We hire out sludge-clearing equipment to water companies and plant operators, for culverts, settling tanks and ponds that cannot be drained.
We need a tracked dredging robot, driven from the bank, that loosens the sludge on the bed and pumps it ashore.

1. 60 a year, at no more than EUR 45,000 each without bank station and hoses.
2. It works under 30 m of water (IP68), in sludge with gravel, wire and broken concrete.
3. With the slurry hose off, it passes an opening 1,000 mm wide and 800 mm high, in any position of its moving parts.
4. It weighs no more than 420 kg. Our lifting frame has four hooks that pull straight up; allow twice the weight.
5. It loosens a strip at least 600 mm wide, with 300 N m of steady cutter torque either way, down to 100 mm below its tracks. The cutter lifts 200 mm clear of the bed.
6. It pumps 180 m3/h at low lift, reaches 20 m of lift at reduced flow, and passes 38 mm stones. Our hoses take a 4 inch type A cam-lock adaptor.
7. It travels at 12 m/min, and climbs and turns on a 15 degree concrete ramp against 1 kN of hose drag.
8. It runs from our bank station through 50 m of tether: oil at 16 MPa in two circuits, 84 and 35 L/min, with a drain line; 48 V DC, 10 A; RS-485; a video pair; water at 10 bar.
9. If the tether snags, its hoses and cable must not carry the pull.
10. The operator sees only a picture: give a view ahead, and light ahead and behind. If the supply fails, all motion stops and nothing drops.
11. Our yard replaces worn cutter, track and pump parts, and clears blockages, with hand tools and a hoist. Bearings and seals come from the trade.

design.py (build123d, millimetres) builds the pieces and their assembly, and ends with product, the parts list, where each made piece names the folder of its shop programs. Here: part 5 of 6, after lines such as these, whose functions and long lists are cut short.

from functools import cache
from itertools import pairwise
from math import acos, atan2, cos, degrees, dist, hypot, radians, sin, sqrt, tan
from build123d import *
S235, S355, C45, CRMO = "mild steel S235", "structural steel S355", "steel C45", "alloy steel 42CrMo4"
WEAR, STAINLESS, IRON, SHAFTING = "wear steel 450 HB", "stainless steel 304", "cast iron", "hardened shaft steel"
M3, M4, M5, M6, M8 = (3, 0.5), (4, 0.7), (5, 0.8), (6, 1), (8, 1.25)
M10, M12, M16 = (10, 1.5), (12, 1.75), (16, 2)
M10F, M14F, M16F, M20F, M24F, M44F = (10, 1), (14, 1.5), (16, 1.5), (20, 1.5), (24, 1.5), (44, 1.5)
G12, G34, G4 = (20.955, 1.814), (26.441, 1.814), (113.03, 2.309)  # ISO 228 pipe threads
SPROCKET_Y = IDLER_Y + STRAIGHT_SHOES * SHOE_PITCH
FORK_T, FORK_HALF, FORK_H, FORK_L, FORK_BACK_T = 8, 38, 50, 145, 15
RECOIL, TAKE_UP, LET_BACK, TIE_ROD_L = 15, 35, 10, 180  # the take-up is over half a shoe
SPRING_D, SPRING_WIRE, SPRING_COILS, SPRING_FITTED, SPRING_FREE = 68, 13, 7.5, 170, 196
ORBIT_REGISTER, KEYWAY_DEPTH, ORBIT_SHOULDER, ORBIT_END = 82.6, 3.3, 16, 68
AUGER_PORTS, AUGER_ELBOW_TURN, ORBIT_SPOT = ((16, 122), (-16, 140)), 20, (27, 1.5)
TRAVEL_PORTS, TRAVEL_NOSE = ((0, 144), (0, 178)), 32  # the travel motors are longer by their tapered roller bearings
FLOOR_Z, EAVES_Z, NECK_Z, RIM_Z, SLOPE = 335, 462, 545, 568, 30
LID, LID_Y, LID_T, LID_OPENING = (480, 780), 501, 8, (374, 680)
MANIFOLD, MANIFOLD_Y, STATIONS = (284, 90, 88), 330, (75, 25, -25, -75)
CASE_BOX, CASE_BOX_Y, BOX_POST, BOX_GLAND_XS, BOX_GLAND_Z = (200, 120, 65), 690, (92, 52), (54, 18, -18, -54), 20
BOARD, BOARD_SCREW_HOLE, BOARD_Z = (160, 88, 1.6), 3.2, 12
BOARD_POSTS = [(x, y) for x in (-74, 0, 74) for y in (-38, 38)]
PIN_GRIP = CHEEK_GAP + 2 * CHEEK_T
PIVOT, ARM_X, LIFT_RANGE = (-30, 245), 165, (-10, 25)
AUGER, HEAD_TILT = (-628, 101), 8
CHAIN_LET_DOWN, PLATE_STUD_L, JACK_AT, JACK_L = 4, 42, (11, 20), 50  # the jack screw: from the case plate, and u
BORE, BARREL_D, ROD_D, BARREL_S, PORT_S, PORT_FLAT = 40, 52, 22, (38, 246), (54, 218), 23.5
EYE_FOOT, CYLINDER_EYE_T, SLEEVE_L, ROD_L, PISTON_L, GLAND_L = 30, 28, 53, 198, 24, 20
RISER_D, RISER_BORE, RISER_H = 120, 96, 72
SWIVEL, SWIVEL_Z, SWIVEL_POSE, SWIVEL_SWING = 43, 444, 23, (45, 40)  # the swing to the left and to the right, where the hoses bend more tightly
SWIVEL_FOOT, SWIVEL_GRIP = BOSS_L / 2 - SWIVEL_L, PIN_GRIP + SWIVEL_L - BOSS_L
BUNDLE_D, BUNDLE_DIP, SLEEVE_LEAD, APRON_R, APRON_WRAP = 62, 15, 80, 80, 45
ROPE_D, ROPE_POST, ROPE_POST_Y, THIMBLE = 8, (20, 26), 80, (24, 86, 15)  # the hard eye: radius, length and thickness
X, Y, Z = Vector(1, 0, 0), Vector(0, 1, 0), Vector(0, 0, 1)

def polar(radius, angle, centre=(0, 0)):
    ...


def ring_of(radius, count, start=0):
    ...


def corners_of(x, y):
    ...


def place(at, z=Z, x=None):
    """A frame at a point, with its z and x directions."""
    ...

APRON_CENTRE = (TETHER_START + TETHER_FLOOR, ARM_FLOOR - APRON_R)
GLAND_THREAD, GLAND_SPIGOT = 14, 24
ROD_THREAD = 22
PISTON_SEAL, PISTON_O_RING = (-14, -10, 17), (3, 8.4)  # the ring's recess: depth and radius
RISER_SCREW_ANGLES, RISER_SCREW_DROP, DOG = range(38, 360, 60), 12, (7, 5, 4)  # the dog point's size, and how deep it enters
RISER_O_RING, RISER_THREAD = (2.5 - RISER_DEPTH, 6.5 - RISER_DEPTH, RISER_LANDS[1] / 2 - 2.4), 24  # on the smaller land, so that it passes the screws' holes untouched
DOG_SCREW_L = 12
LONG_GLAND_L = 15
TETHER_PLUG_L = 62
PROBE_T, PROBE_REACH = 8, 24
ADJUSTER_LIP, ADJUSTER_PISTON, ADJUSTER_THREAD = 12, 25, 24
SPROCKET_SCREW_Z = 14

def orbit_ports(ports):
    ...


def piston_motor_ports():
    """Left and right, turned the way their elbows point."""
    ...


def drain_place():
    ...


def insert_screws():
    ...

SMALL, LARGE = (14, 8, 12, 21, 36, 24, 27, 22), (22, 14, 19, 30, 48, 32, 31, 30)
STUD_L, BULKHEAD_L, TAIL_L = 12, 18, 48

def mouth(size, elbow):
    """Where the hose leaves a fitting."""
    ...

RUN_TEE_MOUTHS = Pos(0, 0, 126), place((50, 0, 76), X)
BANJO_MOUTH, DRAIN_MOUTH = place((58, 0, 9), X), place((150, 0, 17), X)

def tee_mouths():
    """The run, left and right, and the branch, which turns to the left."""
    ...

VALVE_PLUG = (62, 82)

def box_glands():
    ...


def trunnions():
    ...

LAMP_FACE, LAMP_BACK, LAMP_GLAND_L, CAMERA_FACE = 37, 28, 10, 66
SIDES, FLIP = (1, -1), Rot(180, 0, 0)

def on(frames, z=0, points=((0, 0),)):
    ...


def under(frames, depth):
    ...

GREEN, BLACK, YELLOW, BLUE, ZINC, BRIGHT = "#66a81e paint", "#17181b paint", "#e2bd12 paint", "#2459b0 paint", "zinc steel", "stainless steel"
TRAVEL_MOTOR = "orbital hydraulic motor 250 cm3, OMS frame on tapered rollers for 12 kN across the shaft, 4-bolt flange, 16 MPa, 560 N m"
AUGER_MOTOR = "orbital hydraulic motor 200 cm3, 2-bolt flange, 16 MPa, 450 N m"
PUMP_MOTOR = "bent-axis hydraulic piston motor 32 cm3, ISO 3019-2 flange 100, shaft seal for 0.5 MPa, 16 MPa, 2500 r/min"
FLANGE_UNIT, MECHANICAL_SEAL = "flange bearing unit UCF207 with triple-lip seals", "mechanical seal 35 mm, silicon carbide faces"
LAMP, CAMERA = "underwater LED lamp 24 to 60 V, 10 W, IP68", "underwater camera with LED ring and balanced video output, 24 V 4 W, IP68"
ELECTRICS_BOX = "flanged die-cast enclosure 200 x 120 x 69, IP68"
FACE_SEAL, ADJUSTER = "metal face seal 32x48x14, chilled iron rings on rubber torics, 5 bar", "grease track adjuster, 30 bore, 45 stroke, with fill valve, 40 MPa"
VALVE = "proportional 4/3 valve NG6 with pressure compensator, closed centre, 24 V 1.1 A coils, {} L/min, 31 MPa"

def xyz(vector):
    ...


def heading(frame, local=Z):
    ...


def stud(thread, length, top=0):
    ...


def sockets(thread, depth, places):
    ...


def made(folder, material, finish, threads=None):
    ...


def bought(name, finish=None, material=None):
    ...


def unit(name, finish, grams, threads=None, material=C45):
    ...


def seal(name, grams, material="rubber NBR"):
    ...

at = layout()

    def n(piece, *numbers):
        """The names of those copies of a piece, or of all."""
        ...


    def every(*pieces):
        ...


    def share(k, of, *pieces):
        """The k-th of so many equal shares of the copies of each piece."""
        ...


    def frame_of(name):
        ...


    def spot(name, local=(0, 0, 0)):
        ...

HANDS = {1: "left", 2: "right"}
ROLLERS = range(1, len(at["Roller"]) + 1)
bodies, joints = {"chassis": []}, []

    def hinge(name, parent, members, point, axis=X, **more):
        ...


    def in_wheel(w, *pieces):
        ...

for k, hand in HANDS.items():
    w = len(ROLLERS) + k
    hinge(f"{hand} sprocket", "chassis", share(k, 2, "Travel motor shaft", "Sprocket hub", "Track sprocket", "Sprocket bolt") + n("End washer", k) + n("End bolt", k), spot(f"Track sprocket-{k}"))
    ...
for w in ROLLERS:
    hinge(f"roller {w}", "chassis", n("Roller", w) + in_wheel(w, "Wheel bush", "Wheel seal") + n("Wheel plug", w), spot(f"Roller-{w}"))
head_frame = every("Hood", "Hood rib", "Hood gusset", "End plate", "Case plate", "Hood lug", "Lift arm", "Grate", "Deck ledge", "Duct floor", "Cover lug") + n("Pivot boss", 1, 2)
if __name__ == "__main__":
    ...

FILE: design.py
    head_drive = every("Case cover", "Case band", "Band strap", "Cover screw", "Cover seal", "Jack screw", "Jack nut", "Motor plate", "Motor plate stud", "Motor plate washer", "Motor plate nut", "Auger motor", "Auger motor bolt", "Chain",
                       "Auger motor washer", "Case gasket", "Flange bearing", "Bearing bolt", "Bearing washer", "Case bolt", "Bearing nut") + n("Motor elbow", 5, 6) + n("Plug boss", 2, 3) + n("Drain plug", 2, 3)
    spray_bar = every("Spray pipe", "Pipe plug", "Inlet socket", "Nozzle socket", "Nozzle", "Spray elbow", "Clamp half", "Clamp plate", "Clamp screw", "Clamp nut")
    pump = every("Pump deck", "Deck bolt", "Wear plate", "Volute", "Pump screw", "Bearing housing", "Housing O-ring", "Housing screw", "Lower bearing outer", "Bearing circlip", "Upper bearing outer", "Seal seat", "Pump handle", "Oil plug",
                 "Pump motor", "Pump motor screw", "Large elbow", "Drain valve", "Riser", "Riser O-ring", "Riser set screw", "Outlet coupling", "Wear plate O-ring", "Volute plug", "Pilot O-ring")
    head_pins = n("Bush", 1, 2) + n("Pin", 4, 6) + n("Pin washer", 4, 6) + n("Pin nut", 4, 6)
    # The oil that the counterbalance valve locks in both cylinders holds the head
    # The head's weight puts 1.3 MPa on the rod sides; 3.8 MPa on the piston sides opens the valve just so far that the head follows the oil metered in.
    hinge("head", "chassis", head_frame + head_drive + spray_bar + pump + head_pins, (0, *PIVOT), -X, range=list(LIFT_RANGE), holds_by=["Piston seal-1", "Barrel-1"])
    joints[-1]["name"] = "lift"
    hinge("auger motor", "head", every("Auger motor shaft") + n("Chain sprocket", 1) + n("Sprocket set screw", 1), spot("Chain sprocket-1"), -X)
    hinge("auger", "head", every("Auger tube", "Auger socket", "Auger stub", "Drive shaft", "Drive key", "Cross pin", "Blade disc", "Left blade", "Right blade", "Blade bolt", "Blade nut",
                                 "Bearing insert", "Insert set screw") + n("Chain sprocket", 2) + n("Sprocket set screw", 2), (0, *AUGER), -X)
    hinge("impeller", "head", every("Impeller", "Pump shaft", "Impeller key", "Lower bearing inner", "Upper bearing inner", "Seal head", "Pump motor shaft") + n("End washer", 3) + n("End bolt", 3),
          spot("Pump shaft-1"), -Z)
    for k, hand in HANDS.items():
        hinge(f"{hand} cylinder", "chassis", share(k, 2, "Cylinder base", "Barrel", "Port boss", "Banjo", "Cylinder gland", "Gland O-ring", "Rod seal", "Wiper")
              + n("Cylinder eye", 2 * k - 1) + n("Bush", 2 * k + 1), spot(f"Barrel-{k}"))
        bodies[f"{hand} rod"] = share(k, 2, "Piston", "Piston seal", "Piston O-ring", "Piston rod", "Rod sleeve") + n("Cylinder eye", 2 * k) + n("Bush", 2 * k + 2)
        joints.append({"name": f"{hand} stroke", "type": "slide", "on": f"{hand} cylinder", "moves": f"{hand} rod", "at": spot(f"Barrel-{k}"), "axis": xyz(heading(at["Barrel"][0]))})
    # The tee hangs in its three hoses between the barrels, and swings with them while the pump rises behind it
    bodies["left cylinder"] += n("Hose tee")
    tether_arm = every("Swivel tube", "Tether tongue", "Tether arm", "Tether keel", "Tether apron", "Tether cap", "Cap bolt", "Cap nut", "Rope post", "Rope eye")
    hinge("tether arm", "chassis", tether_arm + n("Bush", 7, 8) + n("End washer", 4) + n("End bolt", 4), spot("Swivel tube-1"), Z,
          range=[SWIVEL_POSE - SWIVEL_SWING[0], SWIVEL_POSE + SWIVEL_SWING[1]], holds_by="load")

    # ---- joins; all welds are MIG fillets, but TIG on the spray bar
    # Every screw and nut that has no nylon ring takes a medium thread locker.
    # The motor plate's studs are class 8.8 and set with a strong thread locker; at 25 kN each, friction holds twice the chain's pull, and the jack screw backs it.
    # The lid's bolts squeeze its gasket by a sixth.
    def joined(how, one, *others):
        return [[one, other, how] for names in others for other in names]

    def paired(how, ones, others):
        return [[a, b, how] for a, b in zip(ones, others, strict=True)]

    joins = [
        *[j for k in (1, 2) for j in joined("weld", f"Crossbeam-{k}", n("Frame side", 2, 3), n("Body pad", k, k + 2))],
        *[j for k in (1, 2, 3, 4) for j in joined("weld", f"Frame side-{k}", n("Fork guide", k), share((k + 1) // 2, 2, "Frame top", "Frame bulkhead"))],
        *paired("weld", n("Drive plate"), n("Frame side", 2, 3)),
        *paired("weld", n("Drive plate"), n("Frame bulkhead", 2, 4)),
        *paired("weld", n("Drive gusset"), n("Drive plate", 1, 2, 2, 1)),
        *paired("weld", n("Drive gusset"), n("Frame side", 2, 3, 3, 2)),
        *joined("weld", "Crossbeam-2", n("Drive gusset")),
        *joined("weld", "Tie beam-1", n("Drive plate")),
        *paired("press", n("Keeper pin"), n("Fork leg")),
        *paired("weld", n("Fork leg"), n("Fork back", 1, 1, 2, 2)),
        *paired("press", n("Wheel bush"), wheels := [name for name in every("Roller", "Idler hub") for _ in SIDES]),
        *paired("press", n("Wheel seal"), wheels),
        *paired("press", n("Spacer seal"), n("Seal spacer")),
        *paired("press", n("Seal spacer"), [name for name in every("Roller axle", "Idler axle") for _ in SIDES]),
        *paired("press", n("Body dowel"), n("Body pad", 1, 4)),
        *joined("weld", "Body floor-1", every("Left side", "Right side", "Body front", "Body rear", "Floor rail", "Body post", "Bracket web", "Pedestal side", "Pedestal front"), n("Plug boss", 1)),
        *[j for wall in ("Left side-1", "Right side-1") for j in joined("weld", wall, every("Body front", "Body rear", "Lid flange"))],
        *joined("weld", "Left side-1", n("Lifting eye", 1, 3), n("Lamp bracket", 2, 3), n("Body post", 1, 2, 3, 4)),
        *joined("weld", "Right side-1", n("Lifting eye", 2, 4), n("Lamp bracket", 1), n("Body post", 5, 6, 7, 8)),
        *joined("weld", "Body front-1", every("Lid flange", "Cylinder bracket", "Bracket web")),
        *joined("weld", "Body rear-1", every("Lid flange", "Eye pad", "Swivel ear"), n("Body post", 4, 8, 9)),
        *joined("weld", "Eye pad-1", n("Rear eye")),
        *joined("weld", "Lid-1", n("Lid rib")),
        *joined("weld", "Pedestal front-1", every("Pedestal side", "Pivot ear")),
        *paired("weld", n("Pedestal foot"), n("Pedestal side", 1, 1, 2, 2)),
        *joined("weld", "Tether tongue-1", every("Tether arm", "Swivel tube", "Rope post")),
        *joined("weld", "Tether keel-1", every("Swivel tube", "Tether tongue", "Tether arm", "Tether apron")),
        *joined("weld", "Tether arm-1", n("Tether apron")),
        *joined("weld", "Hood-1", every("Hood rib", "End plate", "Case plate", "Hood lug", "Lift arm", "Duct floor")),
        *[j for k in (1, 2) for j in joined("weld", f"Lift arm-{k}", every("Grate", "Duct floor"), share(k, 2, "Deck ledge"), n("Pivot boss", k))],
        *joined("weld", "Hood gusset-1", every("Hood", "Case plate"), n("Lift arm", 2)),
        *joined("weld", "Grate-1", n("Duct floor")),
        *joined("weld", "Case plate-1", n("Cover lug")),
        *joined("weld", "Case cover-1", n("Case band"), n("Plug boss", 2, 3)),
        *[j for strap in n("Band strap") for j in joined("weld", strap, n("Case band"))],
        *joined("weld", "Auger tube-1", every("Auger socket", "Auger stub", "Blade disc")),
        *joined("press", "Cross pin-1", n("Auger socket")),
        *joined("weld", "Spray pipe-1", every("Pipe plug", "Inlet socket", "Nozzle socket")),
        *joined("clamp", "Spray pipe-1", n("Clamp half")),
        *paired("weld", n("Cylinder eye"), ["Cylinder base-1", "Rod sleeve-1", "Cylinder base-2", "Rod sleeve-2"]),
        *[j for k in (1, 2) for j in joined("weld", f"Barrel-{k}", share(k, 2, "Cylinder base", "Port boss"))],
        *paired("press", n("Bush"), every("Pivot boss", "Cylinder eye") + n("Swivel tube", 1, 1)),
        # the mechanical seal grips with its rubber bellows and its rubber cup
        *joined("press", "Pump shaft-1", every("Lower bearing inner", "Upper bearing inner", "Seal head")),
        *joined("press", "Bearing housing-1", n("Seal seat")),
        *joined("snap", "Bearing housing-1", n("Bearing circlip")),
    ]

    # ---- hoses and cables
    def line(d, first, points, last, carried=0, finish="#1d1f24 rubber", guides=()):
        """From one mouth through the points into another; so many points go with the first mouth's body, the next with the bodies that guide the line, the rest with the other mouth's."""
        (body, leave), (other, enter) = first, last
        spots = [leave.position, *map(Vector, points), enter.position]
        spans = [(b - a, c - b) for a, b, c in zip(spots, spots[1:], spots[2:])]
        leads = [u * (v.length / u.length) + v * (u.length / v.length) for u, v in spans]
        ways = [heading(leave), *[lead.normalized() for lead in leads], -heading(enter)]
        for _ in range(6 if d >= SMALL[0] else 0):  # a hose is springy, and evens out its bends
            ways[1:-1] = [(lead * 3 - before * v.length - after * u.length).normalized() for lead, (u, v), before, after in zip(leads, spans, ways, ways[2:])]
        owners = [body] * (1 + carried) + list(guides) + [other] * (1 + len(points) - carried - len(guides))
        return {"d": d, "finish": finish, "through": [[owner, xyz(p), xyz(way)] for owner, p, way in zip(owners, spots, ways)]}

    def port(name, local):
        return next((body for body, members in bodies.items() if name in members), "chassis"), frame_of(name) * local

    def hose_end(name):
        return port(name, mouth(LARGE if name.startswith("Large") else SMALL, "elbow" in name))

    def tail(name):
        return port(name, FLIP * Pos(0, 0, TAIL_L))

    def back(name, depth):
        return port(name, FLIP * Pos(0, 0, depth))

    def gland(name):
        return port(name, Pos(0, 0, 25))

    def tee(branch):
        return port("Hose tee-1", tee_mouths()[branch])

    def terminal(k):
        return port(f"Box gland-{k}", Pos(0, 0, BOARD[1] / 2 - 2 - CASE_BOX[1] / 2))

    def plug(k, way, face):
        return port(("Valve-1", "Lift valve-1", "Auger valve-1", "Valve-2")[k - 1], place((0, way * (VALVE_PLUG[0] + 14 * face), VALVE_PLUG[1] - 12), Y * way * face))

    def on_apron(angle):
        """A frame on the apron's face, where it has fallen so many degrees; y runs along the tether."""
        return at["Swivel tube"][0] * Pos(0, *APRON_CENTRE) * Rot(-angle, 0, 0) * Pos(0, 0, APRON_R)

    def sleeve(radius, angle, way=-1):
        """Where a line enters the tether's sleeve."""
        across, up = polar(radius, angle, (0, BUNDLE_D / 2))
        return "tether arm", on_apron(BUNDLE_DIP) * place((across, SLEEVE_LEAD, up), Y * way)

    # The power pack gives 16 MPa: 84 L/min for the pump and 35 L/min for the valves; spray water comes at 1 MPa.
    # The five oil lines are DN16 on the robot, in compact hose to SAE 100R17: 21 MPa, and a least bend radius of 100.
    # Outside the body, where they flex with the head or the tether arm, they are of the tight-bend kind for hose reels: 21 MPa, and a least bend radius of 60.
    # They step up behind the tether arm for the tether's 50 m: DN25 for the pump, DN19 for the valves and for the pump motor's drain.
    # With VG46 at 40 deg C the pump's motor is left 14.7 MPa and the valves 15.2; the return stands at 0.4 MPa on the orbital motors' shaft seals.
    # The drain loses 0.13 MPa with 3 L/min at 20 deg C; with the oil's column from 30 m, 0.39 MPa stand on a shaft seal that is good for 0.5.
    # Supply: 48 V, 10 A from the control box on the bank, down the tether with RS-485 and video, each on a twisted pair; fuse F1, 5 A, on the valve board.
    # The supply's pair is 1 mm2, 1.75 ohm there and back: the full 162 W draw 3.9 A and leave 41 V, where a warm coil needs 31.
    # Rails: 48 V for eight coils (1.1 A each, four at a time) and two lamps (0.25 A each); 24 V, 0.2 A for the camera, from U4; 5 V, 0.07 A for the logic and the leak probe, from U1.
    # Each circuit that leaves the body has a fast 0.5 A fuse of its own: F2 and F3 the lamps, F4 the camera.
    # Drivers: Q1 to Q8 pulse the coils through J2 (left track), J3 (lift), J4 (auger) and J5 (right track), and a shunt under each valve holds its current; Q9 switches the lamps on J6 and J7.
    # Inputs: J8 takes the camera, whose balanced video shares no wire with the supply; J10 the leak probe, which stops the power pack; J1 the tether.
    # The stop button on the control box cuts the 48 V and the power pack: every spool centres and locks its drive.
    cables = [
        # drive, drain and return of the pump, straight from the power pack
        line(22, hose_end("Large elbow-1"), [(116, -215, 433), (118, -201, 357), (123, -147, 304), (114, -72, 283), (98, 3, 280), (97, 80, 276)], hose_end("Large bulkhead elbow-6"), 2),
        line(22, hose_end("Large elbow-2"), [(-91, -298, 411), (-109, -317, 350), (-129, -309, 317), (-167, -261, 288), (-190, -213, 304), (-200, -177, 357), (-193, -173, 431), (-196, -193, 522), (-206, -172, 592), (-216, -125, 624), (-217, -58, 617)], hose_end("Large bulkhead union-1"), 2),
        line(22, tail("Large bulkhead elbow-6"), [(155, 280, 485), (195, 384, 515), (219, 493, 488), (227, 597, 444), (229, 702, 404)], tail("Large bulkhead elbow-1")),
        line(22, tail("Large bulkhead union-1"), [(-214, 188, 369), (-231, 323, 367), (-248, 449, 391), (-263, 571, 420), (-275, 692, 446)], tail("Large bulkhead elbow-2")),
        line(22, port("Drain valve-1", DRAIN_MOUTH), [(-110, -321, 407), (-141, -299, 342), (-150, -231, 292), (-137, -150, 284), (-120, -72, 285), (-107, 4, 281), (-103, 80, 274)], hose_end("Large bulkhead elbow-7"), 3),
        line(22, tail("Large bulkhead elbow-7"), [(-159, 277, 485), (-197, 381, 518), (-220, 490, 495), (-230, 595, 455), (-234, 702, 418)], tail("Large bulkhead elbow-5")),
        # supply and return of the manifold
        line(22, hose_end("Large manifold elbow-1"), [(248, 617, 395)], tail("Large bulkhead elbow-3")),
        line(22, hose_end("Large manifold elbow-2"), [(-230, 541, 383), (-272, 675, 394)], tail("Large bulkhead elbow-4")),
        # auger motor: the hoses sag behind the riser, so that the head can go right down
        line(14, hose_end("Motor elbow-5"), [(-187, -463, 399), (-191, -374, 314), (-193, -334, 298)], hose_end("Bulkhead union-2"), 3),
        line(14, hose_end("Motor elbow-6"), [(-183, -509, 415), (-174, -410, 332), (-178, -311, 299)], hose_end("Bulkhead union-1"), 3),
        line(14, tail("Bulkhead union-1"), [(-95, 110, 388), (-51, 156, 411)], hose_end("Manifold union-4")),
        line(14, tail("Bulkhead union-2"), [(-146, 156, 411), (-130, 258, 465), (-156, 364, 502), (-157, 477, 520), (-73, 526, 469)], hose_end("Manifold union-5")),
        # travel motors
        line(14, hose_end("Manifold union-2"), [(93, 530, 448), (111, 574, 427)], tail("Bulkhead elbow-2")),
        line(14, hose_end("Manifold union-7"), [(-93, 530, 448), (-111, 574, 427)], tail("Bulkhead elbow-4")),
        line(14, hose_end("Manifold union-1"), [(108, 137, 478), (158, 191, 562), (141, 318, 548), (130, 449, 492)], tail("Bulkhead elbow-3")),
        line(14, hose_end("Manifold union-6"), [(-120, 142, 458), (-170, 179, 544), (-138, 309, 530), (-129, 443, 483)], tail("Bulkhead elbow-5")),
        line(14, hose_end("Bulkhead elbow-2"), [(115, 679, 279), (109, 707, 264), (102, 731, 248)], hose_end("Motor elbow-1")),
        line(14, hose_end("Bulkhead elbow-3"), [(142, 656, 276), (111, 688, 258), (79, 719, 245)], hose_end("Motor elbow-2")),
        line(14, hose_end("Bulkhead elbow-4"), [(-116, 681, 277), (-110, 706, 263), (-103, 731, 247)], hose_end("Motor elbow-3")),
        line(14, hose_end("Bulkhead elbow-5"), [(-144, 655, 274), (-114, 686, 258), (-81, 716, 245)], hose_end("Motor elbow-4")),
        # lift cylinders: rod sides, then piston sides; the right rod side's hose has slack to pass behind the riser at full lift
        line(14, port("Banjo-2", BANJO_MOUTH), [], tee(0)),
        line(14, port("Banjo-4", BANJO_MOUTH), [(-150, -338, 395), (-90, -355, 335)], tee(1), guides=["head"] * 2),
        line(14, tee(2), [(180, -290, 400), (200, -125, 465)], hose_end("Bulkhead elbow-1"), 1),
        line(14, tail("Bulkhead elbow-1"), [(203, 187, 415), (189, 291, 446), (172, 387, 495), (151, 492, 513), (66, 526, 462)], hose_end("Manifold union-3")),
        line(14, port("Banjo-1", BANJO_MOUTH), [(139, -187, 469), (93, -153, 442)], hose_end("Bulkhead union-3"), 2),
        line(14, port("Banjo-3", BANJO_MOUTH), [(-139, -174, 490), (-111, -168, 480), (-80, -136, 452)], hose_end("Bulkhead union-4"), 3),
        line(14, tail("Bulkhead union-3"), [(66, 89, 428), (37, 121, 425)], port("Manifold tee-1", RUN_TEE_MOUTHS[0])),
        line(14, tail("Bulkhead union-4"), [(-109, 130, 466), (-89, 166, 537), (-25, 194, 549)], port("Manifold tee-1", RUN_TEE_MOUTHS[1])),
        # the tether: oil, spray water, and the cable that is listed last; they loop over the swivel, with slack for both of its stops
        # The water hose wears a nylon spiral, not drawn, where it rubs behind the left rear lifting eye
        line(22, hose_end("Large bulkhead elbow-1"), [(177, 912, 523), (145, 903, 558), (95, 919, 593), (56, 960, 607), (36, 1019, 600), (41, 1069, 579), (64, 1111, 544), (93, 1146, 509)], sleeve(20, 90), 3),
        line(22, hose_end("Large bulkhead elbow-2"), [(-161, 919, 546), (-78, 919, 566), (55, 1033, 487), (71, 1135, 480)], sleeve(20, 162), 2),
        line(22, hose_end("Large bulkhead elbow-3"), [(237, 914, 530), (193, 903, 586), (132, 920, 616), (78, 968, 614), (57, 1025, 585), (74, 1081, 536), (108, 1126, 496)], sleeve(20, 18), 3),
        line(22, hose_end("Large bulkhead elbow-4"), [(-150, 937, 493), (-6, 931, 497), (72, 996, 496), (91, 1144, 461)], sleeve(20, 234), 2),
        line(22, hose_end("Large bulkhead elbow-5"), [(-109, 914, 476), (-39, 901, 494), (62, 960, 518), (101, 1050, 505)], sleeve(20, 306), 2),
        line(18, hose_end("Spray elbow-1"), [(405, -615, 295), (370, -270, 345), (355, 15, 370), (360, 195, 430), (340, 354, 485), (320, 510, 495), (365, 693, 452), (360, 839, 412),
                                             (325, 921, 412), (276, 956, 440), (204, 949, 495), (140, 920, 545), (77, 934, 578), (39, 990, 584), (48, 1075, 542), (85, 1128, 497)], sleeve(0, 0), 1, guides=["chassis"] * 12),
        line(ROPE_D, port("Rope eye-1", place((0, THIMBLE[1], THIMBLE[2] / 2), Y)), [(on_apron(BUNDLE_DIP / 2) * Pos(0, 0, 0.6 * ROPE_D)).position], sleeve(26.5, 270), finish=BRIGHT),
        line(BUNDLE_D, sleeve(0, 0, 1), [spot("Swivel tube-1", (0, 380, -2))], port("Swivel tube-1", place((0, 460, -52), (0, -0.75, 0.66)))),
        # board to valve coils
        line(7, terminal(1), [(54, 604, 374), (55, 555, 380), (65, 490, 475)], plug(1, 1, 1)),
        line(7, terminal(2), [(18, 604, 374), (20, 555, 380), (20, 495, 510)], plug(2, 1, 1)),
        line(7, terminal(3), [(-18, 604, 374), (-20, 555, 380), (-20, 490, 475)], plug(3, 1, 1)),
        line(7, terminal(4), [(-54, 604, 374), (-55, 555, 380), (-67, 488, 473)], plug(4, 1, 1)),
        *[line(7, plug(k, 1, -1), [], plug(k, -1, -1)) for k in range(1, len(STATIONS) + 1)],
        # board to leak probe, rear lamp, camera, front lamp and tether
        line(5, port("Box gland-9", Pos(0, 0, BOARD[0] / 2 - 2 - CASE_BOX[0] / 2)), [(130, 690, 374), (185, 650, 400), (185, 540, 400)], port("Leak probe-1", place((-9, PROBE_REACH, PROBE_T / 2), -X))),
        line(6, terminal(5), [(55, 780, 375), (114, 821, 394), (183, 807, 415), (253, 795, 435)], back("Body gland-3", LONG_GLAND_L)),

        line(6, gland("Body gland-3"), [(265, 918, 519), (221, 853, 551), (200, 774, 552), (230, 699, 556)], back("Lamp-2", LAMP_BACK + LAMP_GLAND_L), finish=GREEN),
        line(6, terminal(6), [(18, 776, 374), (30, 850, 435), (65, 760, 505), (135, 450, 520), (140, 220, 490)], back("Body gland-1", LONG_GLAND_L)),
        line(6, gland("Body gland-1"), [(175, 80, 585), (230, 130, 545), (245, 236, 530), (285, 286, 540)], port("Camera-1", place((0, -29, -17), -Y)), finish=GREEN),
        line(6, terminal(7), [(-18, 776, 374), (-25, 850, 430), (-40, 750, 505), (-140, 450, 525), (-130, 220, 500)], back("Body gland-2", LONG_GLAND_L)),
        line(6, gland("Body gland-2"), [(-175, 80, 585), (-230, 130, 550), (-202, 252, 548), (-257, 344, 545)], back("Lamp-1", LAMP_BACK + LAMP_GLAND_L), finish=GREEN),
        line(8, terminal(8), [(-54, 776, 374), (-65, 810, 415), (-105, 810, 490)], back("Tether socket-1", 14)),
        line(8, port("Tether plug-1", Pos(0, 0, TETHER_PLUG_L)), [(-130, 998, 531), (9, 1138, 547), (73, 1155, 508)], sleeve(26, 126), 1),
    ]

    # ---- order of assembly
    def put(names, way=None, travel=40, **more):
        return [{"put": names} | ({"from": xyz(way), "travel": travel} if way else {}) | more]

    def slide(names, travel, local=Z):
        """Each copy comes along its own axis; those that come the same way share a step."""
        ways = {}
        for name in names:
            ways.setdefault(tuple(xyz(heading(frame_of(name), local))), []).append(name)
        return [step for way, some in ways.items() for step in put(some, Vector(way), travel)]

    def singly(names, travel):
        return [step for name in names for step in slide([name], travel)]

    def path(names, *moves):
        return put(names, path=[xyz(move) for move in moves])

    def through_lid(names, clear):
        """Each comes down through the open lid, past the posts and onto its stud."""
        steps = []
        for name in names:
            off = heading(frame_of(name)) * clear
            free = frame_of(name).position + off
            inward = -X * free.X / 2
            steps += path([name], off, inward, Vector(0, LID_Y, EAVES_Z) - free - inward, Z * 180)
        return steps

    def group(name, *steps):
        return [{"group": name, "steps": [step for some in steps for step in some]}]

    def wheel_steps(w, wheel, axle):
        seals = [step for k in (2 * w - 1, 2 * w) for step in put(n("Wheel seal", k) + n("Spacer seal", k), heading(frame_of(f"Wheel seal-{k}")), 40)]
        return put([wheel]) + slide(in_wheel(w, "Wheel bush"), 45) + seals + slide([axle], 110) + slide(in_wheel(w, "Seal spacer"), 25) + slide(n("Wheel plug", w), 35)

    up, rearward, axis = heading(at["Hood"][0], -Z), heading(at["Hood"][0], Y), heading(at["Barrel"][0])
    order = [
        # undercarriage
        *put(n("Crossbeam")), *put(n("Body pad"), Z), *put(n("Frame side", 2), X), *put(n("Frame side", 3), -X),
        *put(n("Fork guide", 2), X), *put(n("Fork guide", 3), -X), *put(n("Frame bulkhead"), Z, 120), *put(n("Frame top"), Z),
        *put(n("Frame side", 1), X), *put(n("Frame side", 4), -X), *put(n("Fork guide", 1, 4), -Y, 240),
        *put(n("Drive plate"), Y, 80), *put(n("Drive gusset"), Y, 80), *put(n("Tie beam"), Y, 80),
    ]
    for k, hand in HANDS.items():
        mine, out = lambda *pieces: share(k, 2, *pieces), X * SIDES[k - 1]
        order += group(f"{hand} idler", wheel_steps(len(ROLLERS) + k, *mine("Idler hub", "Idler axle")), slide(mine("Idler disc"), 60), slide(mine("Idler bolt"), 30))
        order += group(f"{hand} fork", put(mine("Fork back")), slide(mine("Fork leg"), 30), put([f"@{hand} idler"], -Y, 160), slide(mine("Keeper pin"), 55), slide(mine("Tie rod"), 30),
                       *[slide(mine(piece), TIE_ROD_L) for piece in ("Spring seat", "Fork nut", "Recoil spring", "Spring cup", "Stop nut")])
        order += put(mine("Track adjuster", "Adjuster plunger"), -Z, 130) + path(mine("Adjuster bolt"), Y * 35, -Z * 130) + put([f"@{hand} fork"], -Y, 400)
        order += path(mine("Travel motor", "Travel motor shaft"), -out * 75, Z * 140) + slide(mine("Travel motor screw"), 50)
        order += [step for name in mine("Travel motor nut") for step in path([name], -out * 19, Y * (frame_of(name).position.Y - SPROCKET_Y))] + slide(mine("Sprocket hub"), 70)
        order += slide(mine("Track sprocket"), 40) + slide(mine("Sprocket bolt"), 30) + slide(n("End washer", k), 20) + slide(n("End bolt", k), 30)
    for w in ROLLERS:
        order += group(f"roller {w}", wheel_steps(w, f"Roller-{w}", f"Roller axle-{w}")) + put([f"@roller {w}"], -Z, 80)
    order += slide(n("Roller bolt"), 30) + put(n("Left guard"), X) + put(n("Right guard"), -X) + slide(every("Guard bolt", "Guard screw"), 30) + slide(n("Motor elbow", 1, 2, 3, 4), 20)

    order += group("body", put(n("Body floor")), put(every("Floor rail", "Body post", "Bracket web"), Z), slide(n("Plug boss", 1), 20), put(n("Pedestal front"), -Z), put(n("Pedestal side"), -Z), put(n("Pivot ear"), -Y), put(n("Pedestal foot"), -Z),
                   put(n("Left side"), X, 160), put(n("Right side"), -X, 160), put(n("Body front"), -Y, 160), put(n("Body rear"), Y), put(n("Lid flange"), Z), put(n("Lifting eye", 1, 3), X),
                   put(n("Lifting eye", 2, 4), -X), put(n("Lamp bracket"), Z), put(n("Cylinder bracket"), -Y, 60), put(every("Eye pad", "Swivel ear"), Y, 60), put(n("Rear eye"), Y, 60),
                   slide(every("Bulkhead union", "Bulkhead elbow", "Large bulkhead union", "Large bulkhead elbow"), 52), slide(every("Body gland", "Tether socket", "Relief valve") + n("Drain plug", 1), 20),
                   through_lid(every("Bulkhead nut", "Large bulkhead nut", "Gland nut"), 60))
    order += slide(n("Body dowel"), 20) + put(["@body"], Z, 120) + slide(n("Body bolt"), 25) + path(n("Leak probe"), Z * 260) + slide(n("Probe screw"), 25)
    order += group("manifold", put(n("Manifold")), slide(every("Manifold plug", "Manifold tee", "Manifold union"), 20))
    order += path(["@manifold"], Z * 50, Y * 100, Z * 200)
    order += [step for name, way in zip(n("Large manifold elbow"), SIDES) for step in path([name], X * 14 * way, Z * 86 - Y * 20, X * -60 * way, Z * 150)] + slide(n("Manifold screw"), 105)
    order += slide(n("Counterbalance valve"), 150) + slide(every("Valve", "Auger valve", "Lift valve"), 150) + slide(every("Valve screw", "Long valve screw"), 95)
    order += group("electrics", put(n("Electrics box")), slide(n("Valve board"), 70), slide(n("Board screw"), 60), slide(n("Box gland"), 15), slide(n("Electrics lid"), 20), slide(n("Box lid screw"), 20))
    order += put(["@electrics"], Z, 240) + slide(n("Box screw"), 70)

    blade_side = Vector(*polar(1, 40), 0)
    order += group("auger", put(n("Auger tube")), *[put(n("Blade disc", k), X, 700) for k in range(1, 7)], put(n("Auger socket"), -X), put(n("Auger stub"), X),
                   slide(n("Left blade"), 80, blade_side), slide(n("Right blade"), 80, Vector(-blade_side.X, blade_side.Y, 0)), singly(n("Blade bolt"), 32), singly(n("Blade nut"), 15),
                   put(n("Flange bearing", 1) + n("Bearing insert", 1), X, 50))
    order += group("drive shaft", put(n("Drive shaft")), slide(n("Drive key"), 10, X))
    order += group("jack", put(n("Jack screw")), slide(n("Jack nut", 1), JACK_L, -Z))
    order += group("chain cover", put(n("Case cover")), put(n("Case band", 1), X), put(n("Case band", 2), X), put(n("Band strap"), X, 50), slide(n("Plug boss", 2, 3), 20))
    order += group("spray bar", put(n("Spray pipe")), slide(every("Pipe plug", "Inlet socket", "Nozzle socket"), 15), slide(every("Nozzle", "Spray elbow"), 20))
    order += group("pump shaft", put(n("Pump shaft")), put(every("Upper bearing inner", "Upper bearing outer"), Z))
    # A sleeve through the seal's bore backs the lower bearing's inner ring while the shaft is pressed in
    order += group("pump cartridge", put(n("Bearing housing")), put(every("Lower bearing inner", "Lower bearing outer"), Z, 120), put(n("Bearing circlip"), Z, 90), put(["@pump shaft"], Z, 220),
                   put(n("Seal seat"), -Z, 90), put(n("Seal head"), -Z, 80), put(n("Housing O-ring"), -Z, 15), put(n("Pilot O-ring"), Z, 10), slide(n("Impeller key"), 10, X), slide(every("Oil plug", "Pump handle"), 15))
    order += group("riser", put(n("Riser")), put(n("Riser O-ring"), -Z, 10), put(n("Outlet coupling"), Z))
    order += group("wear plate", put(n("Wear plate")), put(n("Wear plate O-ring"), Z, 15))
    order += group("pump", put(n("Volute")), slide(n("Volute plug"), 25), put(["@pump cartridge"], Z, 80), slide(n("Housing screw"), 40), put(n("Impeller"), -Z, 110), slide(n("End washer", 3), 60), slide(n("End bolt", 3), 70),
                   put(["@wear plate"], -Z), put(n("Pump deck"), -Z), slide(n("Pump screw"), 25), put(every("Pump motor", "Pump motor shaft"), Z, 60),
                   [step for k, (x, _) in enumerate(ring_of(80, 4, 45), 1) for step in path(n("Pump motor screw", k), Z * 32, X * x)], slide(every("Large elbow", "Drain valve"), 16),
                   put(["@riser"], Z), slide(n("Riser set screw"), 14))
    # The chain is closed with the motor plate let down; the jack screw tensions it, and only then are the plate's nuts tightened, all from outside
    order += group("head", put(n("Hood")), put(n("Hood rib"), -rearward, 220), put(n("End plate"), X), put(n("Case plate"), -X), put(n("Cover lug"), -X), put(n("Hood lug"), Z), put(n("Lift arm"), Y),
                   put(n("Duct floor"), Y, 470), put(n("Hood gusset"), Y, 80), put(n("Grate"), Z, 130), put(n("Deck ledge"), Z, 130), put(n("Pivot boss", 1), X), put(n("Pivot boss", 2), -X), put(n("Bush", 1), X), put(n("Bush", 2), -X),
                   put(["@jack"], -up, 60), slide(n("Jack nut", 2), 30), put(n("Flange bearing", 2) + n("Bearing insert", 2), X, 20), slide(n("Case bolt"), 45), slide(n("Bearing nut", 5, 6, 7, 8), 20),
                   put(["@auger"], -rearward, 260), slide(n("Bearing washer"), 10), slide(n("Bearing bolt"), 50), [step for name in n("Bearing nut", 1, 2, 3, 4) for step in path([name], -X * 19, -rearward * 130)],
                   put(["@drive shaft"], -X, 140), slide(n("Cross pin"), 70, -Z), slide(n("Insert set screw"), 12),
                   slide(n("Motor plate stud"), 45), slide(n("Motor plate"), 40), slide(n("Motor plate washer"), 20),
                   put(every("Auger motor", "Auger motor shaft"), X, 60), slide(n("Auger motor washer"), 20), slide(n("Auger motor bolt"), 32), slide(n("Motor elbow", 5, 6), 20),
                   put(n("Chain sprocket"), -X, 60), [step for name in n("Sprocket set screw") for step in path([name], heading(frame_of(name)) * 56, -X * 50)], put(n("Chain"), in_place="wound"),
                   slide(n("Motor plate nut"), 20), put(n("Case gasket"), -X, 60), put(["@chain cover"], -X, 60), slide(n("Cover seal"), 10), slide(n("Cover screw") + n("Drain plug", 2, 3), 15),
                   put(n("Clamp half", 1, 2), up), put(["@spray bar"], up), put(n("Clamp half", 3, 4), up), put(n("Clamp plate"), up), slide(n("Clamp screw"), 60), slide(n("Clamp nut"), 12))
    order += put(["@head"], -Y, 340) + slide(n("Pin", 1, 2), 75) + slide(n("Pin washer", 1, 2), 22) + slide(n("Pin nut", 1, 2), 20)

    for k, hand in HANDS.items():
        mine = lambda *pieces: share(k, 2, *pieces)
        order += group(f"{hand} gland", put(mine("Cylinder gland")), put(mine("Gland O-ring"), -axis, 15), put(mine("Rod seal"), axis, 20), put(mine("Wiper"), axis, 10))
        order += group(f"{hand} rod", put(mine("Rod sleeve")), put(n("Cylinder eye", 2 * k), axis), put(n("Bush", 2 * k + 2), X), put(mine("Piston rod"), -axis),
                       put([f"@{hand} gland"], -axis, 120), put(mine("Piston O-ring"), -axis, 25), put(mine("Piston"), -axis), put(mine("Piston seal"), -axis, 20))
        # The bosses are welded on first; the barrel is then honed right through, and the base closes it last
        order += group(f"{hand} barrel", put(mine("Barrel")), slide(mine("Port boss"), 20))
        order += group(f"{hand} base", put(mine("Cylinder base")), put(n("Cylinder eye", 2 * k - 1), -axis))
        order += group(f"{hand} cylinder", put([f"@{hand} barrel"]), put([f"@{hand} base"], -axis), put(n("Bush", 2 * k + 1), X), put([f"@{hand} rod"], axis, 110))
        order += put([f"@{hand} cylinder"], heading(at["Barrel"][0], Y), 80)
    order += slide(n("Pin", 3, 4, 5, 6), 75) + slide(n("Pin washer", 3, 4, 5, 6), 22) + slide(n("Pin nut", 3, 4, 5, 6), 20)
    order += path(["@pump"], Z * 35, Z * 25 - Y * 40, Z * 360) + slide(n("Deck bolt"), 20) + slide(n("Banjo"), 15) + put(n("Hose tee"), Z, 300)

    order += group("tether arm", put(n("Tether tongue")), put(n("Swivel tube"), -Z), put(n("Tether arm"), Z), put(n("Rope post"), Z), put(n("Tether keel"), -Z, 90), put(n("Tether apron"), Z, 100),
                   slide(n("Bush", 7, 8), 40), put(n("Tether cap"), Z), slide(n("Cap bolt"), 20),
                   [step for name in n("Cap nut") for step in path([name], heading(frame_of(name)) * 14, heading(at["Tether tongue"][0], Y) * 170)])
    order += put(["@tether arm"], Y, 90) + slide(n("Swivel pin"), SWIVEL_GRIP + 25) + path(n("Pin washer", 7), Z * 21, Y * 70, Z * 150) + path(n("Pin nut", 7), Z * 17.5, Y * 70, Z * 150)
    order += slide(n("Rope eye"), 40) + slide(n("End washer", 4), 20) + slide(n("End bolt", 4), 30)
    order += put(n("Camera post"), Z) + put(n("Stirrup"), Z) + slide(every("Stirrup bolt", "Camera bolt"), 50) + singly(n("Stirrup nut", 1, 2), 11) + path(n("Stirrup nut", 3), -Z * 11, X * 45)
    order += [step for k in (1, 2) for step in put(share(k, 2, "Lamp", "Lamp glass", "Lamp reflector", "Lamp gland"), Z, 60)] + put(every("Camera", "Camera face"), Z, 60) + slide(n("Lamp screw"), 14)
    # A track is 42 hinged shoes, drawn as one copy; it is wound round its wheels and closed with a master pin
    order += slide(n("Tether plug"), 25) + put(n("Track"), in_place="wound")
    order += group("lid", put(n("Lid")), put(n("Lid rib"), -Z)) + put(n("Lid gasket"), Z) + put(["@lid"], Z, 60) + slide(n("Lid bolt"), 30) + singly(n("Lid nut"), 8)

    box_threads = sockets(M3, 8, on([Location()], BOARD_Z, BOARD_POSTS)) + sockets(M4, 12, on([Location()], CASE_BOX[2], corners_of(*BOX_POST))) + sockets(M16F, 4, box_glands())

    product = {
        "name": "Tracked dredging robot",
        "yearly": 60,
        "pieces": {
            "Crossbeam": made("crossbeam", S355, BLACK),
            "Body pad": made("body_pad", S355, BLACK),
            "Frame side": made("frame_side", S355, BLACK),
            "Frame top": made("frame_top", S355, BLACK),
            "Frame bulkhead": made("frame_bulkhead", S355, BLACK),
            "Fork guide": made("fork_guide", S355, BLACK),
            "Drive plate": made("drive_plate", S355, BLACK),
            "Drive gusset": made("drive_gusset", S355, BLACK),
            "Tie beam": made("tie_beam", S355, BLACK),
            "Left guard": made("left_guard", S235, BLACK),
            "Right guard": made("right_guard", S235, BLACK),
            "Sprocket hub": made("sprocket_hub", CRMO, ZINC),
            "Track sprocket": made("track_sprocket", WEAR, BLACK),
            "Idler hub": made("idler_hub", C45, BLACK),
            "Idler axle": made("idler_axle", SHAFTING, "steel"),
            "Idler disc": made("idler_disc", WEAR, BLACK),
            "Roller": made("roller", C45, BLACK),
            "Roller axle": made("roller_axle", SHAFTING, "steel"),
            "Seal spacer": made("seal_spacer", C45, ZINC),
            "Wheel bush": made("wheel_bush", "phosphor bronze", "bronze"),
            "End washer": made("end_washer", STAINLESS, BRIGHT),
            "Fork leg": made("fork_leg", S355, BLACK),
            "Fork back": made("fork_back", S355, BLACK, sockets(M16, FORK_BACK_T, [FLIP])),
            "Spring seat": made("spring_seat", C45, ZINC),
            "Spring cup": made("spring_cup", C45, ZINC),
            "Recoil spring": made("recoil_spring", "spring steel", BLACK),
            "Body floor": made("body_floor", S355, GREEN),
            "Left side": made("left_side", S355, GREEN),
            "Right side": made("right_side", S355, GREEN),
            "Body front": made("body_front", S355, GREEN),
            "Body rear": made("body_rear", S355, GREEN),
            "Lid flange": made("lid_flange", S355, GREEN),
            "Lid gasket": made("lid_gasket", "rubber NBR", "black rubber"),
            "Lid": made("lid", S355, GREEN),
            "Lifting eye": made("lifting_eye", S355, GREEN),
            "Rear eye": made("rear_eye", S355, GREEN),
            "Eye pad": made("eye_pad", S355, GREEN),
            "Cylinder bracket": made("cylinder_bracket", S355, GREEN),
            "Bracket web": made("bracket_web", S355, GREEN),
            "Pedestal side": made("pedestal_side", S355, GREEN),
            "Pedestal front": made("pedestal_front", S355, GREEN),
            "Pivot ear": made("pivot_ear", S355, GREEN),
            "Pedestal foot": made("pedestal_foot", S355, GREEN),
            "Floor rail": made("floor_rail", S355, GREEN),
            "Lamp bracket": made("lamp_bracket", S235, GREEN),
            "Stirrup": made("stirrup", S355, BLACK),
            "Camera post": made("camera_post", S235, GREEN),
            "Manifold": made("manifold", "aluminium 6061-T6", "aluminium"),
            "Valve board": made("valve_board", "FR4", "green plastic"),
            "Swivel ear": made("swivel_ear", S355, GREEN),
            "Tether tongue": made("tether_tongue", S355, GREEN),
            "Tether arm": made("tether_arm", S235, GREEN),
            "Tether cap": made("tether_cap", S235, GREEN),
            "Tether keel": made("tether_keel", S355, GREEN),
            "Tether apron": made("tether_apron", S355, GREEN),
            "Rope post": made("rope_post", S355, GREEN),
            "Swivel tube": made("swivel_tube", S355, GREEN),
            "Swivel pin": made("swivel_pin", CRMO, GREEN, stud(M16, 16, -SWIVEL_GRIP - 4)),
            "Pivot boss": made("pivot_boss", S355, GREEN),
            "Bush": unit("wrapped bronze bush ISO 3547 20x23x25", "bronze", 22, material="phosphor bronze"),
            "Pin": made("pin", CRMO, GREEN, stud(M16, 16, -PIN_GRIP - 4)),
            "Hood": made("hood", S355, GREEN),
            "End plate": made("end_plate", S355, GREEN),
            "Case plate": made("case_plate", S355, GREEN),
            "Hood lug": made("hood_lug", S355, GREEN),
            "Lift arm": made("lift_arm", S355, GREEN),
            "Pump deck": made("pump_deck", S355, GREEN),
            "Duct floor": made("duct_floor", S235, GREEN),
            "Grate": made("grate", S355, GREEN),
            "Deck ledge": made("deck_ledge", S355, GREEN),
            "Case gasket": made("case_gasket", "rubber NBR", "black rubber"),
            "Case cover": made("case_cover", S235, GREEN),
            "Case band": made("case_band", S235, GREEN),
            "Band strap": made("band_strap", S235, GREEN),
            "Cover lug": made("cover_lug", S355, GREEN),
            "Motor plate": made("motor_plate", S355, GREEN),
            "Auger tube": made("auger_tube", S355, GREEN),
            "Auger socket": made("auger_socket", S355, GREEN),
            "Auger stub": made("auger_stub", S355, GREEN),
            "Drive shaft": made("drive_shaft", CRMO, ZINC),
            "Blade disc": made("blade_disc", S355, GREEN),
            "Left blade": made("left_blade", WEAR, GREEN),
            "Right blade": made("right_blade", WEAR, GREEN),
            "Spray pipe": made("spray_pipe", STAINLESS, BRIGHT),
            "Pipe plug": made("pipe_plug", STAINLESS, BRIGHT),
            "Inlet socket": made("inlet_socket", STAINLESS, BRIGHT),
            "Nozzle socket": made("nozzle_socket", STAINLESS, BRIGHT),
            "Cylinder eye": made("cylinder_eye", S355, GREEN),
            "Cylinder base": made("cylinder_base", S355, BLUE),
            "Barrel": made("barrel", S355, BLUE, sockets(M44F, GLAND_THREAD - 3, [Pos(0, 0, BARREL_S[1])])),
            "Port boss": made("port_boss", S355, BLUE),
            "Plug boss": made("port_boss", S355, GREEN),
            "Cylinder gland": made("cylinder_gland", "ductile iron", BLUE, stud(M44F, GLAND_THREAD - 4, -3)),
            "Piston": made("piston", "ductile iron", "steel", sockets(M16F, PISTON_L - PISTON_O_RING[0], [Pos(0, 0, -PISTON_O_RING[0])])),
            "Piston rod": made("piston_rod", CRMO, "chrome", stud(M16F, ROD_THREAD - 3, -3) + stud(M16F, ROD_THREAD - 3, ROD_L + ROD_THREAD)),
            "Rod sleeve": made("rod_sleeve", S355, GREEN, sockets(M16F, ROD_THREAD + 3, [FLIP])),
            "Wear plate": made("wear_plate", WEAR, YELLOW),
            "Volute": made("volute", IRON, YELLOW),
            "Impeller": made("impeller", CRMO, "dark grey paint"),
            "Pump shaft": made("pump_shaft", "stainless steel 420", BRIGHT),
            "Bearing housing": made("bearing_housing", IRON, YELLOW),
            "Riser": made("riser", S355, ZINC, stud(G4, RISER_THREAD - 5, RISER_H + RISER_THREAD)),
            "Body post": made("body_post", S355, GREEN),
            "Lid rib": made("lid_rib", S355, GREEN),
            "Hood rib": made("hood_rib", S355, GREEN),
            "Hood gusset": made("hood_gusset", S355, GREEN),
            "Track": unit("steel link track, 170 wide, 65 pitch, 42 shoes", "#2b2b2e paint", 30000),
            "Travel motor": unit(TRAVEL_MOTOR, BLACK, 10700, sockets(G12, 15, orbit_ports(TRAVEL_PORTS))),
            "Travel motor shaft": unit(TRAVEL_MOTOR, "steel", 900, sockets(M8, 24, under([Location()], ORBIT_END))),
            "Travel motor screw": bought("ISO4762 M12x45"),
            "Travel motor nut": bought("ISO7040 M12"),
            "Sprocket bolt": bought("ISO4017 M10x25", BLACK),
            "Idler bolt": bought("ISO4017 M10x25", BLACK),
            "End bolt": bought("ISO4017 M8x25"),
            "Wheel seal": unit(FACE_SEAL, "steel", 30, material=IRON),
            "Spacer seal": unit(FACE_SEAL, "steel", 30, material=IRON),
            "Wheel plug": unit("plug DIN 906 M10x1", ZINC, 4, stud(M10F, 8)),
            "Roller bolt": bought("ISO4017 M10x25"),
            "Guard bolt": bought("ISO4017 M10x25", BLACK),
            "Guard screw": bought("ISO4762 M6x8", BLACK),
            "Keeper pin": unit("spring pin ISO 8752 4x45", BRIGHT, 3, material="stainless spring steel 301"),
            "Tie rod": bought(f"ROD M16x{TIE_ROD_L}"),
            "Fork nut": bought("ISO4032 M16"),
            "Stop nut": bought("ISO7040 M16"),
            "Track adjuster": unit(ADJUSTER, ZINC, 930, sockets(M16, ADJUSTER_THREAD, [Location()])),
            "Adjuster plunger": unit(ADJUSTER, "chrome", 530),
            "Adjuster bolt": bought("ISO4017 M16x30"),
            "Lid bolt": bought("ISO4017 M6x25", GREEN),
            "Lid nut": bought("ISO4032 M6", GREEN),
            "Body bolt": bought("ISO4017 M10x20"),
            "Body dowel": bought("ISO2338 8x16"),
            "Relief valve": unit("enclosure relief valve M24x1.5, opens outward at 0.3 bar, 120 L/min, with manual vent and face seal", BRIGHT, 140, stud(M24F, BULKHEAD_L), STAINLESS),
            "Drain plug": unit("plug DIN 906 M14x1.5", GREEN, 10, stud(M14F, 10)),
            "Leak probe": unit("optical leak sensor for oil and water, 5 V 15 mA, open collector", "black plastic", 12, material="acetal (POM)"),
            "Probe screw": bought("ISO4762 M8x20"),
            "Stirrup bolt": bought("ISO4017 M6x16"),
            "Camera bolt": bought("ISO4017 M6x45"),
            "Stirrup nut": bought("ISO7040 M6"),
            "Lamp": unit(LAMP, BLACK, 280, sockets(M5, 10, trunnions()), "aluminium 6061-T6"),
            "Lamp glass": unit(LAMP, "clear", 14, material="glass"),
            "Lamp reflector": unit(LAMP, "white paint", 5, material="aluminium 6061-T6"),
            "Lamp gland": unit(LAMP, BRIGHT, 5, material=STAINLESS),
            "Camera": unit(CAMERA, BRIGHT, 750, sockets(M5, 10, trunnions()), STAINLESS),
            "Camera face": unit(CAMERA, "black plastic", 12, material="glass"),
            "Lamp screw": bought("ISO4762 M5x10"),
            "Bulkhead union": unit("bulkhead hose fitting DN8, M20x1.5, straight, with captive face seal", GREEN, 260, stud(M20F, BULKHEAD_L)),
            "Bulkhead elbow": unit("bulkhead hose fitting DN8, M20x1.5, 90 deg, with captive face seal", GREEN, 290, stud(M20F, BULKHEAD_L)),
            "Large bulkhead union": unit("bulkhead hose fitting DN16, M24x1.5, straight, with captive face seal", ZINC, 500, stud(M24F, BULKHEAD_L)),
            "Large bulkhead elbow": unit("bulkhead hose fitting DN16, M24x1.5, 90 deg, with captive face seal", ZINC, 560, stud(M24F, BULKHEAD_L)),
            "Body gland": unit("stainless cable gland M16x1.5, long thread, with captive face seal, IP68 to 5 bar", GREEN, 45, stud(M16F, LONG_GLAND_L), STAINLESS),
            "Bulkhead nut": bought("ISO4035 M20x1.5", BRIGHT, STAINLESS),
            "Large bulkhead nut": bought("ISO4035 M24x1.5", BRIGHT, STAINLESS),
            "Gland nut": bought("ISO4035 M16x1.5", BRIGHT, STAINLESS),
            "Manifold screw": bought("ISO4762 M8x100", BRIGHT, STAINLESS),
            "Valve": unit(VALVE.format(6), "dark grey paint", 2000),
            "Auger valve": unit(VALVE.format(20), "dark grey paint", 2000),
            "Lift valve": unit("proportional 4/3 valve NG6 with pressure compensator, meter-in spool, float centre (A and B to T), 24 V 1.1 A coils, 8 L/min, 31 MPa", "dark grey paint", 2000),
            "Counterbalance valve": unit("double counterbalance valve NG6, sandwich, vented, pilot ratio 3:1, set to 18 MPa, 31 MPa", "blackened steel", 1500),
            "Valve screw": bought("ISO4762 M5x50"),
            "Long valve screw": bought("ISO4762 M5x90"),
            "Manifold union": unit("hose fitting DN8, G1/2, straight", ZINC, 200, stud(G12, STUD_L)),
            "Large manifold elbow": unit("hose fitting DN16, G1/2, 90 deg", ZINC, 460, stud(G12, STUD_L)),
            "Manifold tee": unit("hose run tee DN8, G1/2", ZINC, 300, stud(G12, STUD_L)),
            "Tether socket": unit("underwater bulkhead socket, 8 keyed pins, M16x1.5, 48 V 10 A", BRIGHT, 70, stud(M16F, 14) + stud(M20F, 12, 22), STAINLESS),
            "Tether plug": unit("underwater supply plug, 8 keyed pins, 48 V 10 A", "black plastic", 25, sockets(M20F, 12, [FLIP * Pos(0, 0, -10)]), "acetal (POM)"),
            "Manifold plug": unit("plug DIN 906 G1/2", ZINC, 22, stud(G12, 10)),
            "Electrics box": unit(ELECTRICS_BOX, "grey paint", 780, box_threads, "aluminium A380"),
            "Electrics lid": unit("lid with gasket for " + ELECTRICS_BOX, "grey paint", 260, material="aluminium A380"),
            "Box screw": bought("ISO4762 M8x16"),
            "Board screw": bought("ISO4762 M3x8"),
            "Box lid screw": bought("ISO4762 M4x12"),
            "Box gland": bought("GLAND M16"),
            "Cap bolt": bought("ISO4017 M8x16", GREEN),
            "Cap nut": bought("ISO4032 M8"),
            "Rope eye": unit("hard eye of the 8 mm wire rope: solid thimble DIN 3091 and pressed ferrule", ZINC, 240),
            "Cover screw": bought("ISO4762 M6x12", GREEN),
            "Cover seal": unit("bonded sealing washer M6, 6.7x11x1", GREEN, 0.5),
            "Jack screw": bought(f"ISO4017 M8x{JACK_L}", GREEN),
            "Jack nut": bought("ISO4032 M8", GREEN),
            "Motor plate stud": bought(f"ROD M10x{PLATE_STUD_L}", GREEN),
            "Motor plate washer": bought("ISO7089 M10", GREEN),
            "Motor plate nut": bought("ISO7040 M10", GREEN),
            "Auger motor": unit(AUGER_MOTOR, GREEN, 7000, sockets(G12, 15, orbit_ports(AUGER_PORTS))),
            "Auger motor shaft": unit(AUGER_MOTOR, "steel", 900),
            "Auger motor bolt": bought("ISO4017 M12x30", GREEN),
            "Auger motor washer": bought("ISO7089 M12", GREEN),
            "Chain sprocket": unit("sprocket ISO 606 16B-1, 15 hardened teeth, bored 32 with keyway", "blackened steel", 1660, sockets(M6, 11, [place((-27, 0, SPROCKET_SCREW_Z), -X)])),
            "Sprocket set screw": bought("ISO4026 M6x10"),
            "Chain": unit("roller chain ISO 606 16B-1, 32 links", "steel", 2200),
            "Motor elbow": unit("hose fitting DN8, G1/2, 90 deg", ZINC, 240, stud(G12, STUD_L)),
            "Flange bearing": unit(FLANGE_UNIT, GREEN, 1100, material=IRON),
            "Bearing insert": unit(FLANGE_UNIT, GREEN, 400, sockets(M8, 8, insert_screws())),
            "Insert set screw": bought("ISO4026 M8x8"),
            "Bearing bolt": bought("ISO4017 M12x45", GREEN),
            "Bearing washer": bought("ISO7089 M12", GREEN),
            "Case bolt": bought("ISO10642 M12x40", GREEN),
            "Bearing nut": bought("ISO7040 M12", GREEN),
            "Drive key": unit("parallel key DIN 6885 A 10x8x45", "steel", 27),
            "Cross pin": unit("spring pin ISO 8752 12x60", "blackened steel", 34, material="spring steel"),
            "Blade bolt": bought("ISO4017 M8x30", GREEN),
            "Blade nut": bought("ISO7040 M8", GREEN),
            "Nozzle": unit("flat-jet water nozzle M10x1, 2 mm", BRIGHT, 25, stud(M10F, 7), STAINLESS),
            "Spray elbow": unit("hose fitting DN8, G1/2, 90 deg", ZINC, 240, stud(G12, STUD_L)),
            "Clamp half": unit("twin pipe clamp DIN 3015-3, half shell for 20 mm", "#1f4f43 plastic", 30, material="PP"),
            "Clamp plate": unit("cover plate for pipe clamp DIN 3015-3", ZINC, 55),
            "Clamp screw": bought("ISO4762 M8x55", "blackened steel"),
            "Clamp nut": bought("ISO4032 M8"),
            "Banjo": unit("banjo hose fitting DN6, M14x1.5", "#b5a888 paint", 160, stud(M14F, 10)),
            "Gland O-ring": bought("ORING 35x3", material="rubber NBR"),
            "Rod seal": seal("rod seal 22x28x4", 1.3, "TPU"),
            "Wiper": seal("rod wiper 22x28x4", 1, "TPU"),
            "Piston seal": seal("piston seal 40x34x4", 1.7, "TPU"),
            "Pin washer": bought("ISO7089 M16", GREEN),
            "Pin nut": bought("ISO4032 M16", GREEN),
            "Pump screw": bought("ISO10642 M8x20"),
            "Deck bolt": bought("ISO4017 M10x16", GREEN),
            "Impeller key": unit("parallel key DIN 6885 A 8x7x32", "steel", 13),
            "Housing O-ring": bought("ORING 175x3", material="rubber NBR"),
            "Housing screw": bought("ISO4762 M10x25", YELLOW),
            "Wear plate O-ring": bought("ORING 225x3", material="rubber NBR"),
            "Pilot O-ring": bought("ORING 99x3", material="rubber NBR"),
            "Piston O-ring": bought("ORING 13x2", material="rubber NBR"),
            "Volute plug": unit("plug DIN 906 M10x1", ZINC, 4, stud(M10F, 8)),
            "Lower bearing inner": unit("double-row angular contact ball bearing 3207, 35x72x27", "steel", 140),
            "Lower bearing outer": unit("double-row angular contact ball bearing 3207, 35x72x27", "steel", 300),
            "Bearing circlip": unit("circlip DIN 472 72x2.5", "blackened steel", 18, material="spring steel") | {"flexible": True},
            "Upper bearing inner": unit("ball bearing 6009-2RS, 45x75x16, sealed and greased for life", "steel", 85),
            "Upper bearing outer": unit("ball bearing 6009-2RS, 45x75x16, sealed and greased for life", "steel", 160),
            "Seal seat": unit(MECHANICAL_SEAL, "dark grey paint", 30, material=STAINLESS),
            "Seal head": unit(MECHANICAL_SEAL, BRIGHT, 90, material=STAINLESS),
            "Pump handle": unit("swivel lifting ring M8", ZINC, 95, stud(M8, 9)),
            "Oil plug": unit("plug DIN 906 M14x1.5", YELLOW, 10, stud(M14F, 10)),
            "Pump motor": unit(PUMP_MOTOR, "#4d5a68 paint", 10400, sockets(G34, 17, piston_motor_ports()) + sockets(M16F, 12, [drain_place()]), IRON),
            "Pump motor shaft": unit(PUMP_MOTOR, "steel", 560),
            "Pump motor screw": bought("ISO4762 M10x25", "blackened steel"),
            "Large elbow": unit("hose fitting DN16, G3/4, 90 deg", ZINC, 520, stud(G34, STUD_L)),
            "Drain valve": unit("case drain check valve, 10 bore, opens at 0.02 MPa, on a banjo M16x1.5, for DN16 hose", "#6f6d66 paint", 660, stud(M16F, 10)),
            "Riser O-ring": bought("ORING 105x3", material="rubber NBR"),
            "Outlet coupling": unit("cam-lock adaptor type A, 4 inch, G4", "aluminium", 820, sockets(G4, 26, [place((0, 0, 0), -Z)]), "aluminium A356"),
            "Riser set screw": unit("set screw with dog point ISO 4028 M10x12", "blackened steel", 5, stud(M10, DOG_SCREW_L - DOG[1])),
            "Hose tee": unit("hose tee DN6", ZINC, 240),
        },
        "bodies": bodies,
        "joints": joints,
        "joins": joins,
        "loops": [{"between": [f"{hand} rod", "head"], "at": spot(f"Cylinder eye-{2 * k}"), "axis": xyz(X)} for k, hand in HANDS.items()],
        "stops": [
            *[{"joint": f"{hand} recoil", "at": 0, "between": share(k, 2, "Stop nut", "Spring cup")} for k, hand in HANDS.items()],
            *[{"joint": f"{hand} recoil", "at": RECOIL, "between": share(k, 2, "Tie rod", "Adjuster plunger")} for k, hand in HANDS.items()],
            *[{"joint": f"{hand} tension", "at": end, "between": share(k, 2, "Adjuster plunger", "Track adjuster")} for k, hand in HANDS.items() for end in (-TAKE_UP, LET_BACK)],
            *[{"joint": "tether arm", "at": SWIVEL_POSE - way * swing, "between": ["Tether tongue-1", "Body rear-1"]} for way, swing in zip(SIDES, SWIVEL_SWING)],
        ],
        "couples": [
            *[{"follows": f"{hand} idler", "drive": f"{hand} sprocket", "between": [f"Idler disc-{k}", f"Track sprocket-{k}"], "belt": f"Track-{k}"} for k, hand in HANDS.items()],
            {"follows": "auger", "drive": "auger motor", "between": ["Chain sprocket-2", "Chain sprocket-1"], "belt": "Chain-1"},
        ],
        "springs": [{"copy": f"Recoil spring-{k}", "from": [f"{hand} fork", spot(f"Recoil spring-{k}")], "to": [f"{hand} plunger", spot(f"Recoil spring-{k}", Z * SPRING_FITTED)]} for k, hand in HANDS.items()],
        "drives": [
            # 250 cm3 at 10 and 16 MPa; 120 deg/s is 15 m/min
            *[{"joint": f"{hand} sprocket", "by": [f"Travel motor-{k}", f"Travel motor shaft-{k}"], "rated": 350, "peak": 560, "speed": 120} for k, hand in HANDS.items()],
            # each cylinder pulls with 877 mm2 at 12 and 16 MPa, on an arm of 0.237 m; the counterbalance valve holds
            *[{"joint": f"{hand} stroke", "by": [f"Barrel-{k}", f"Piston-{k}"], "rated": 10500, "peak": 14000, "speed": 35, "brake": True} for k, hand in HANDS.items()],
            # 200 cm3 at 12.5 and 16 MPa, 100 r/min on 20 L/min
            {"joint": "auger motor", "by": ["Auger motor-1", "Auger motor shaft-1"], "rated": 350, "peak": 450, "speed": 600},
            # 32 cm3 at 14.7 MPa, 2500 r/min on 84 L/min: 17.8 kW
            {"joint": "impeller", "by": ["Pump motor-1", "Pump motor shaft-1"], "rated": 68, "peak": 74, "speed": 15000},
        ],
        "tools": [{"on": "Hood-1", "at": [0, *AUGER], "payload_kg": 30}],
        "rolls": {"along": xyz(-Y), "wheels": [[f"{hand} sprocket", f"Track sprocket-{k}"] for k, hand in HANDS.items()], "driven_by": "left sprocket"},
        "digs": every("Left blade", "Right blade", "Hood", "End plate", "Case plate"),
        "cables": cables,
        "order": order,
        "show": [
            {"move": {"lift": 22}, "seconds": 1.2},
            {"move": {"left sprocket": 120, "right sprocket": 120}, "seconds": 1.2},
            {"move": {"lift": 1.5, "auger motor": 540, "impeller": 1440}, "seconds": 1.4},
            {"move": {"left sprocket": 240, "right sprocket": 240, "auger motor": 1800, "impeller": 4320, "tether arm": 40}, "seconds": 2.4, "steady": True},
        ],
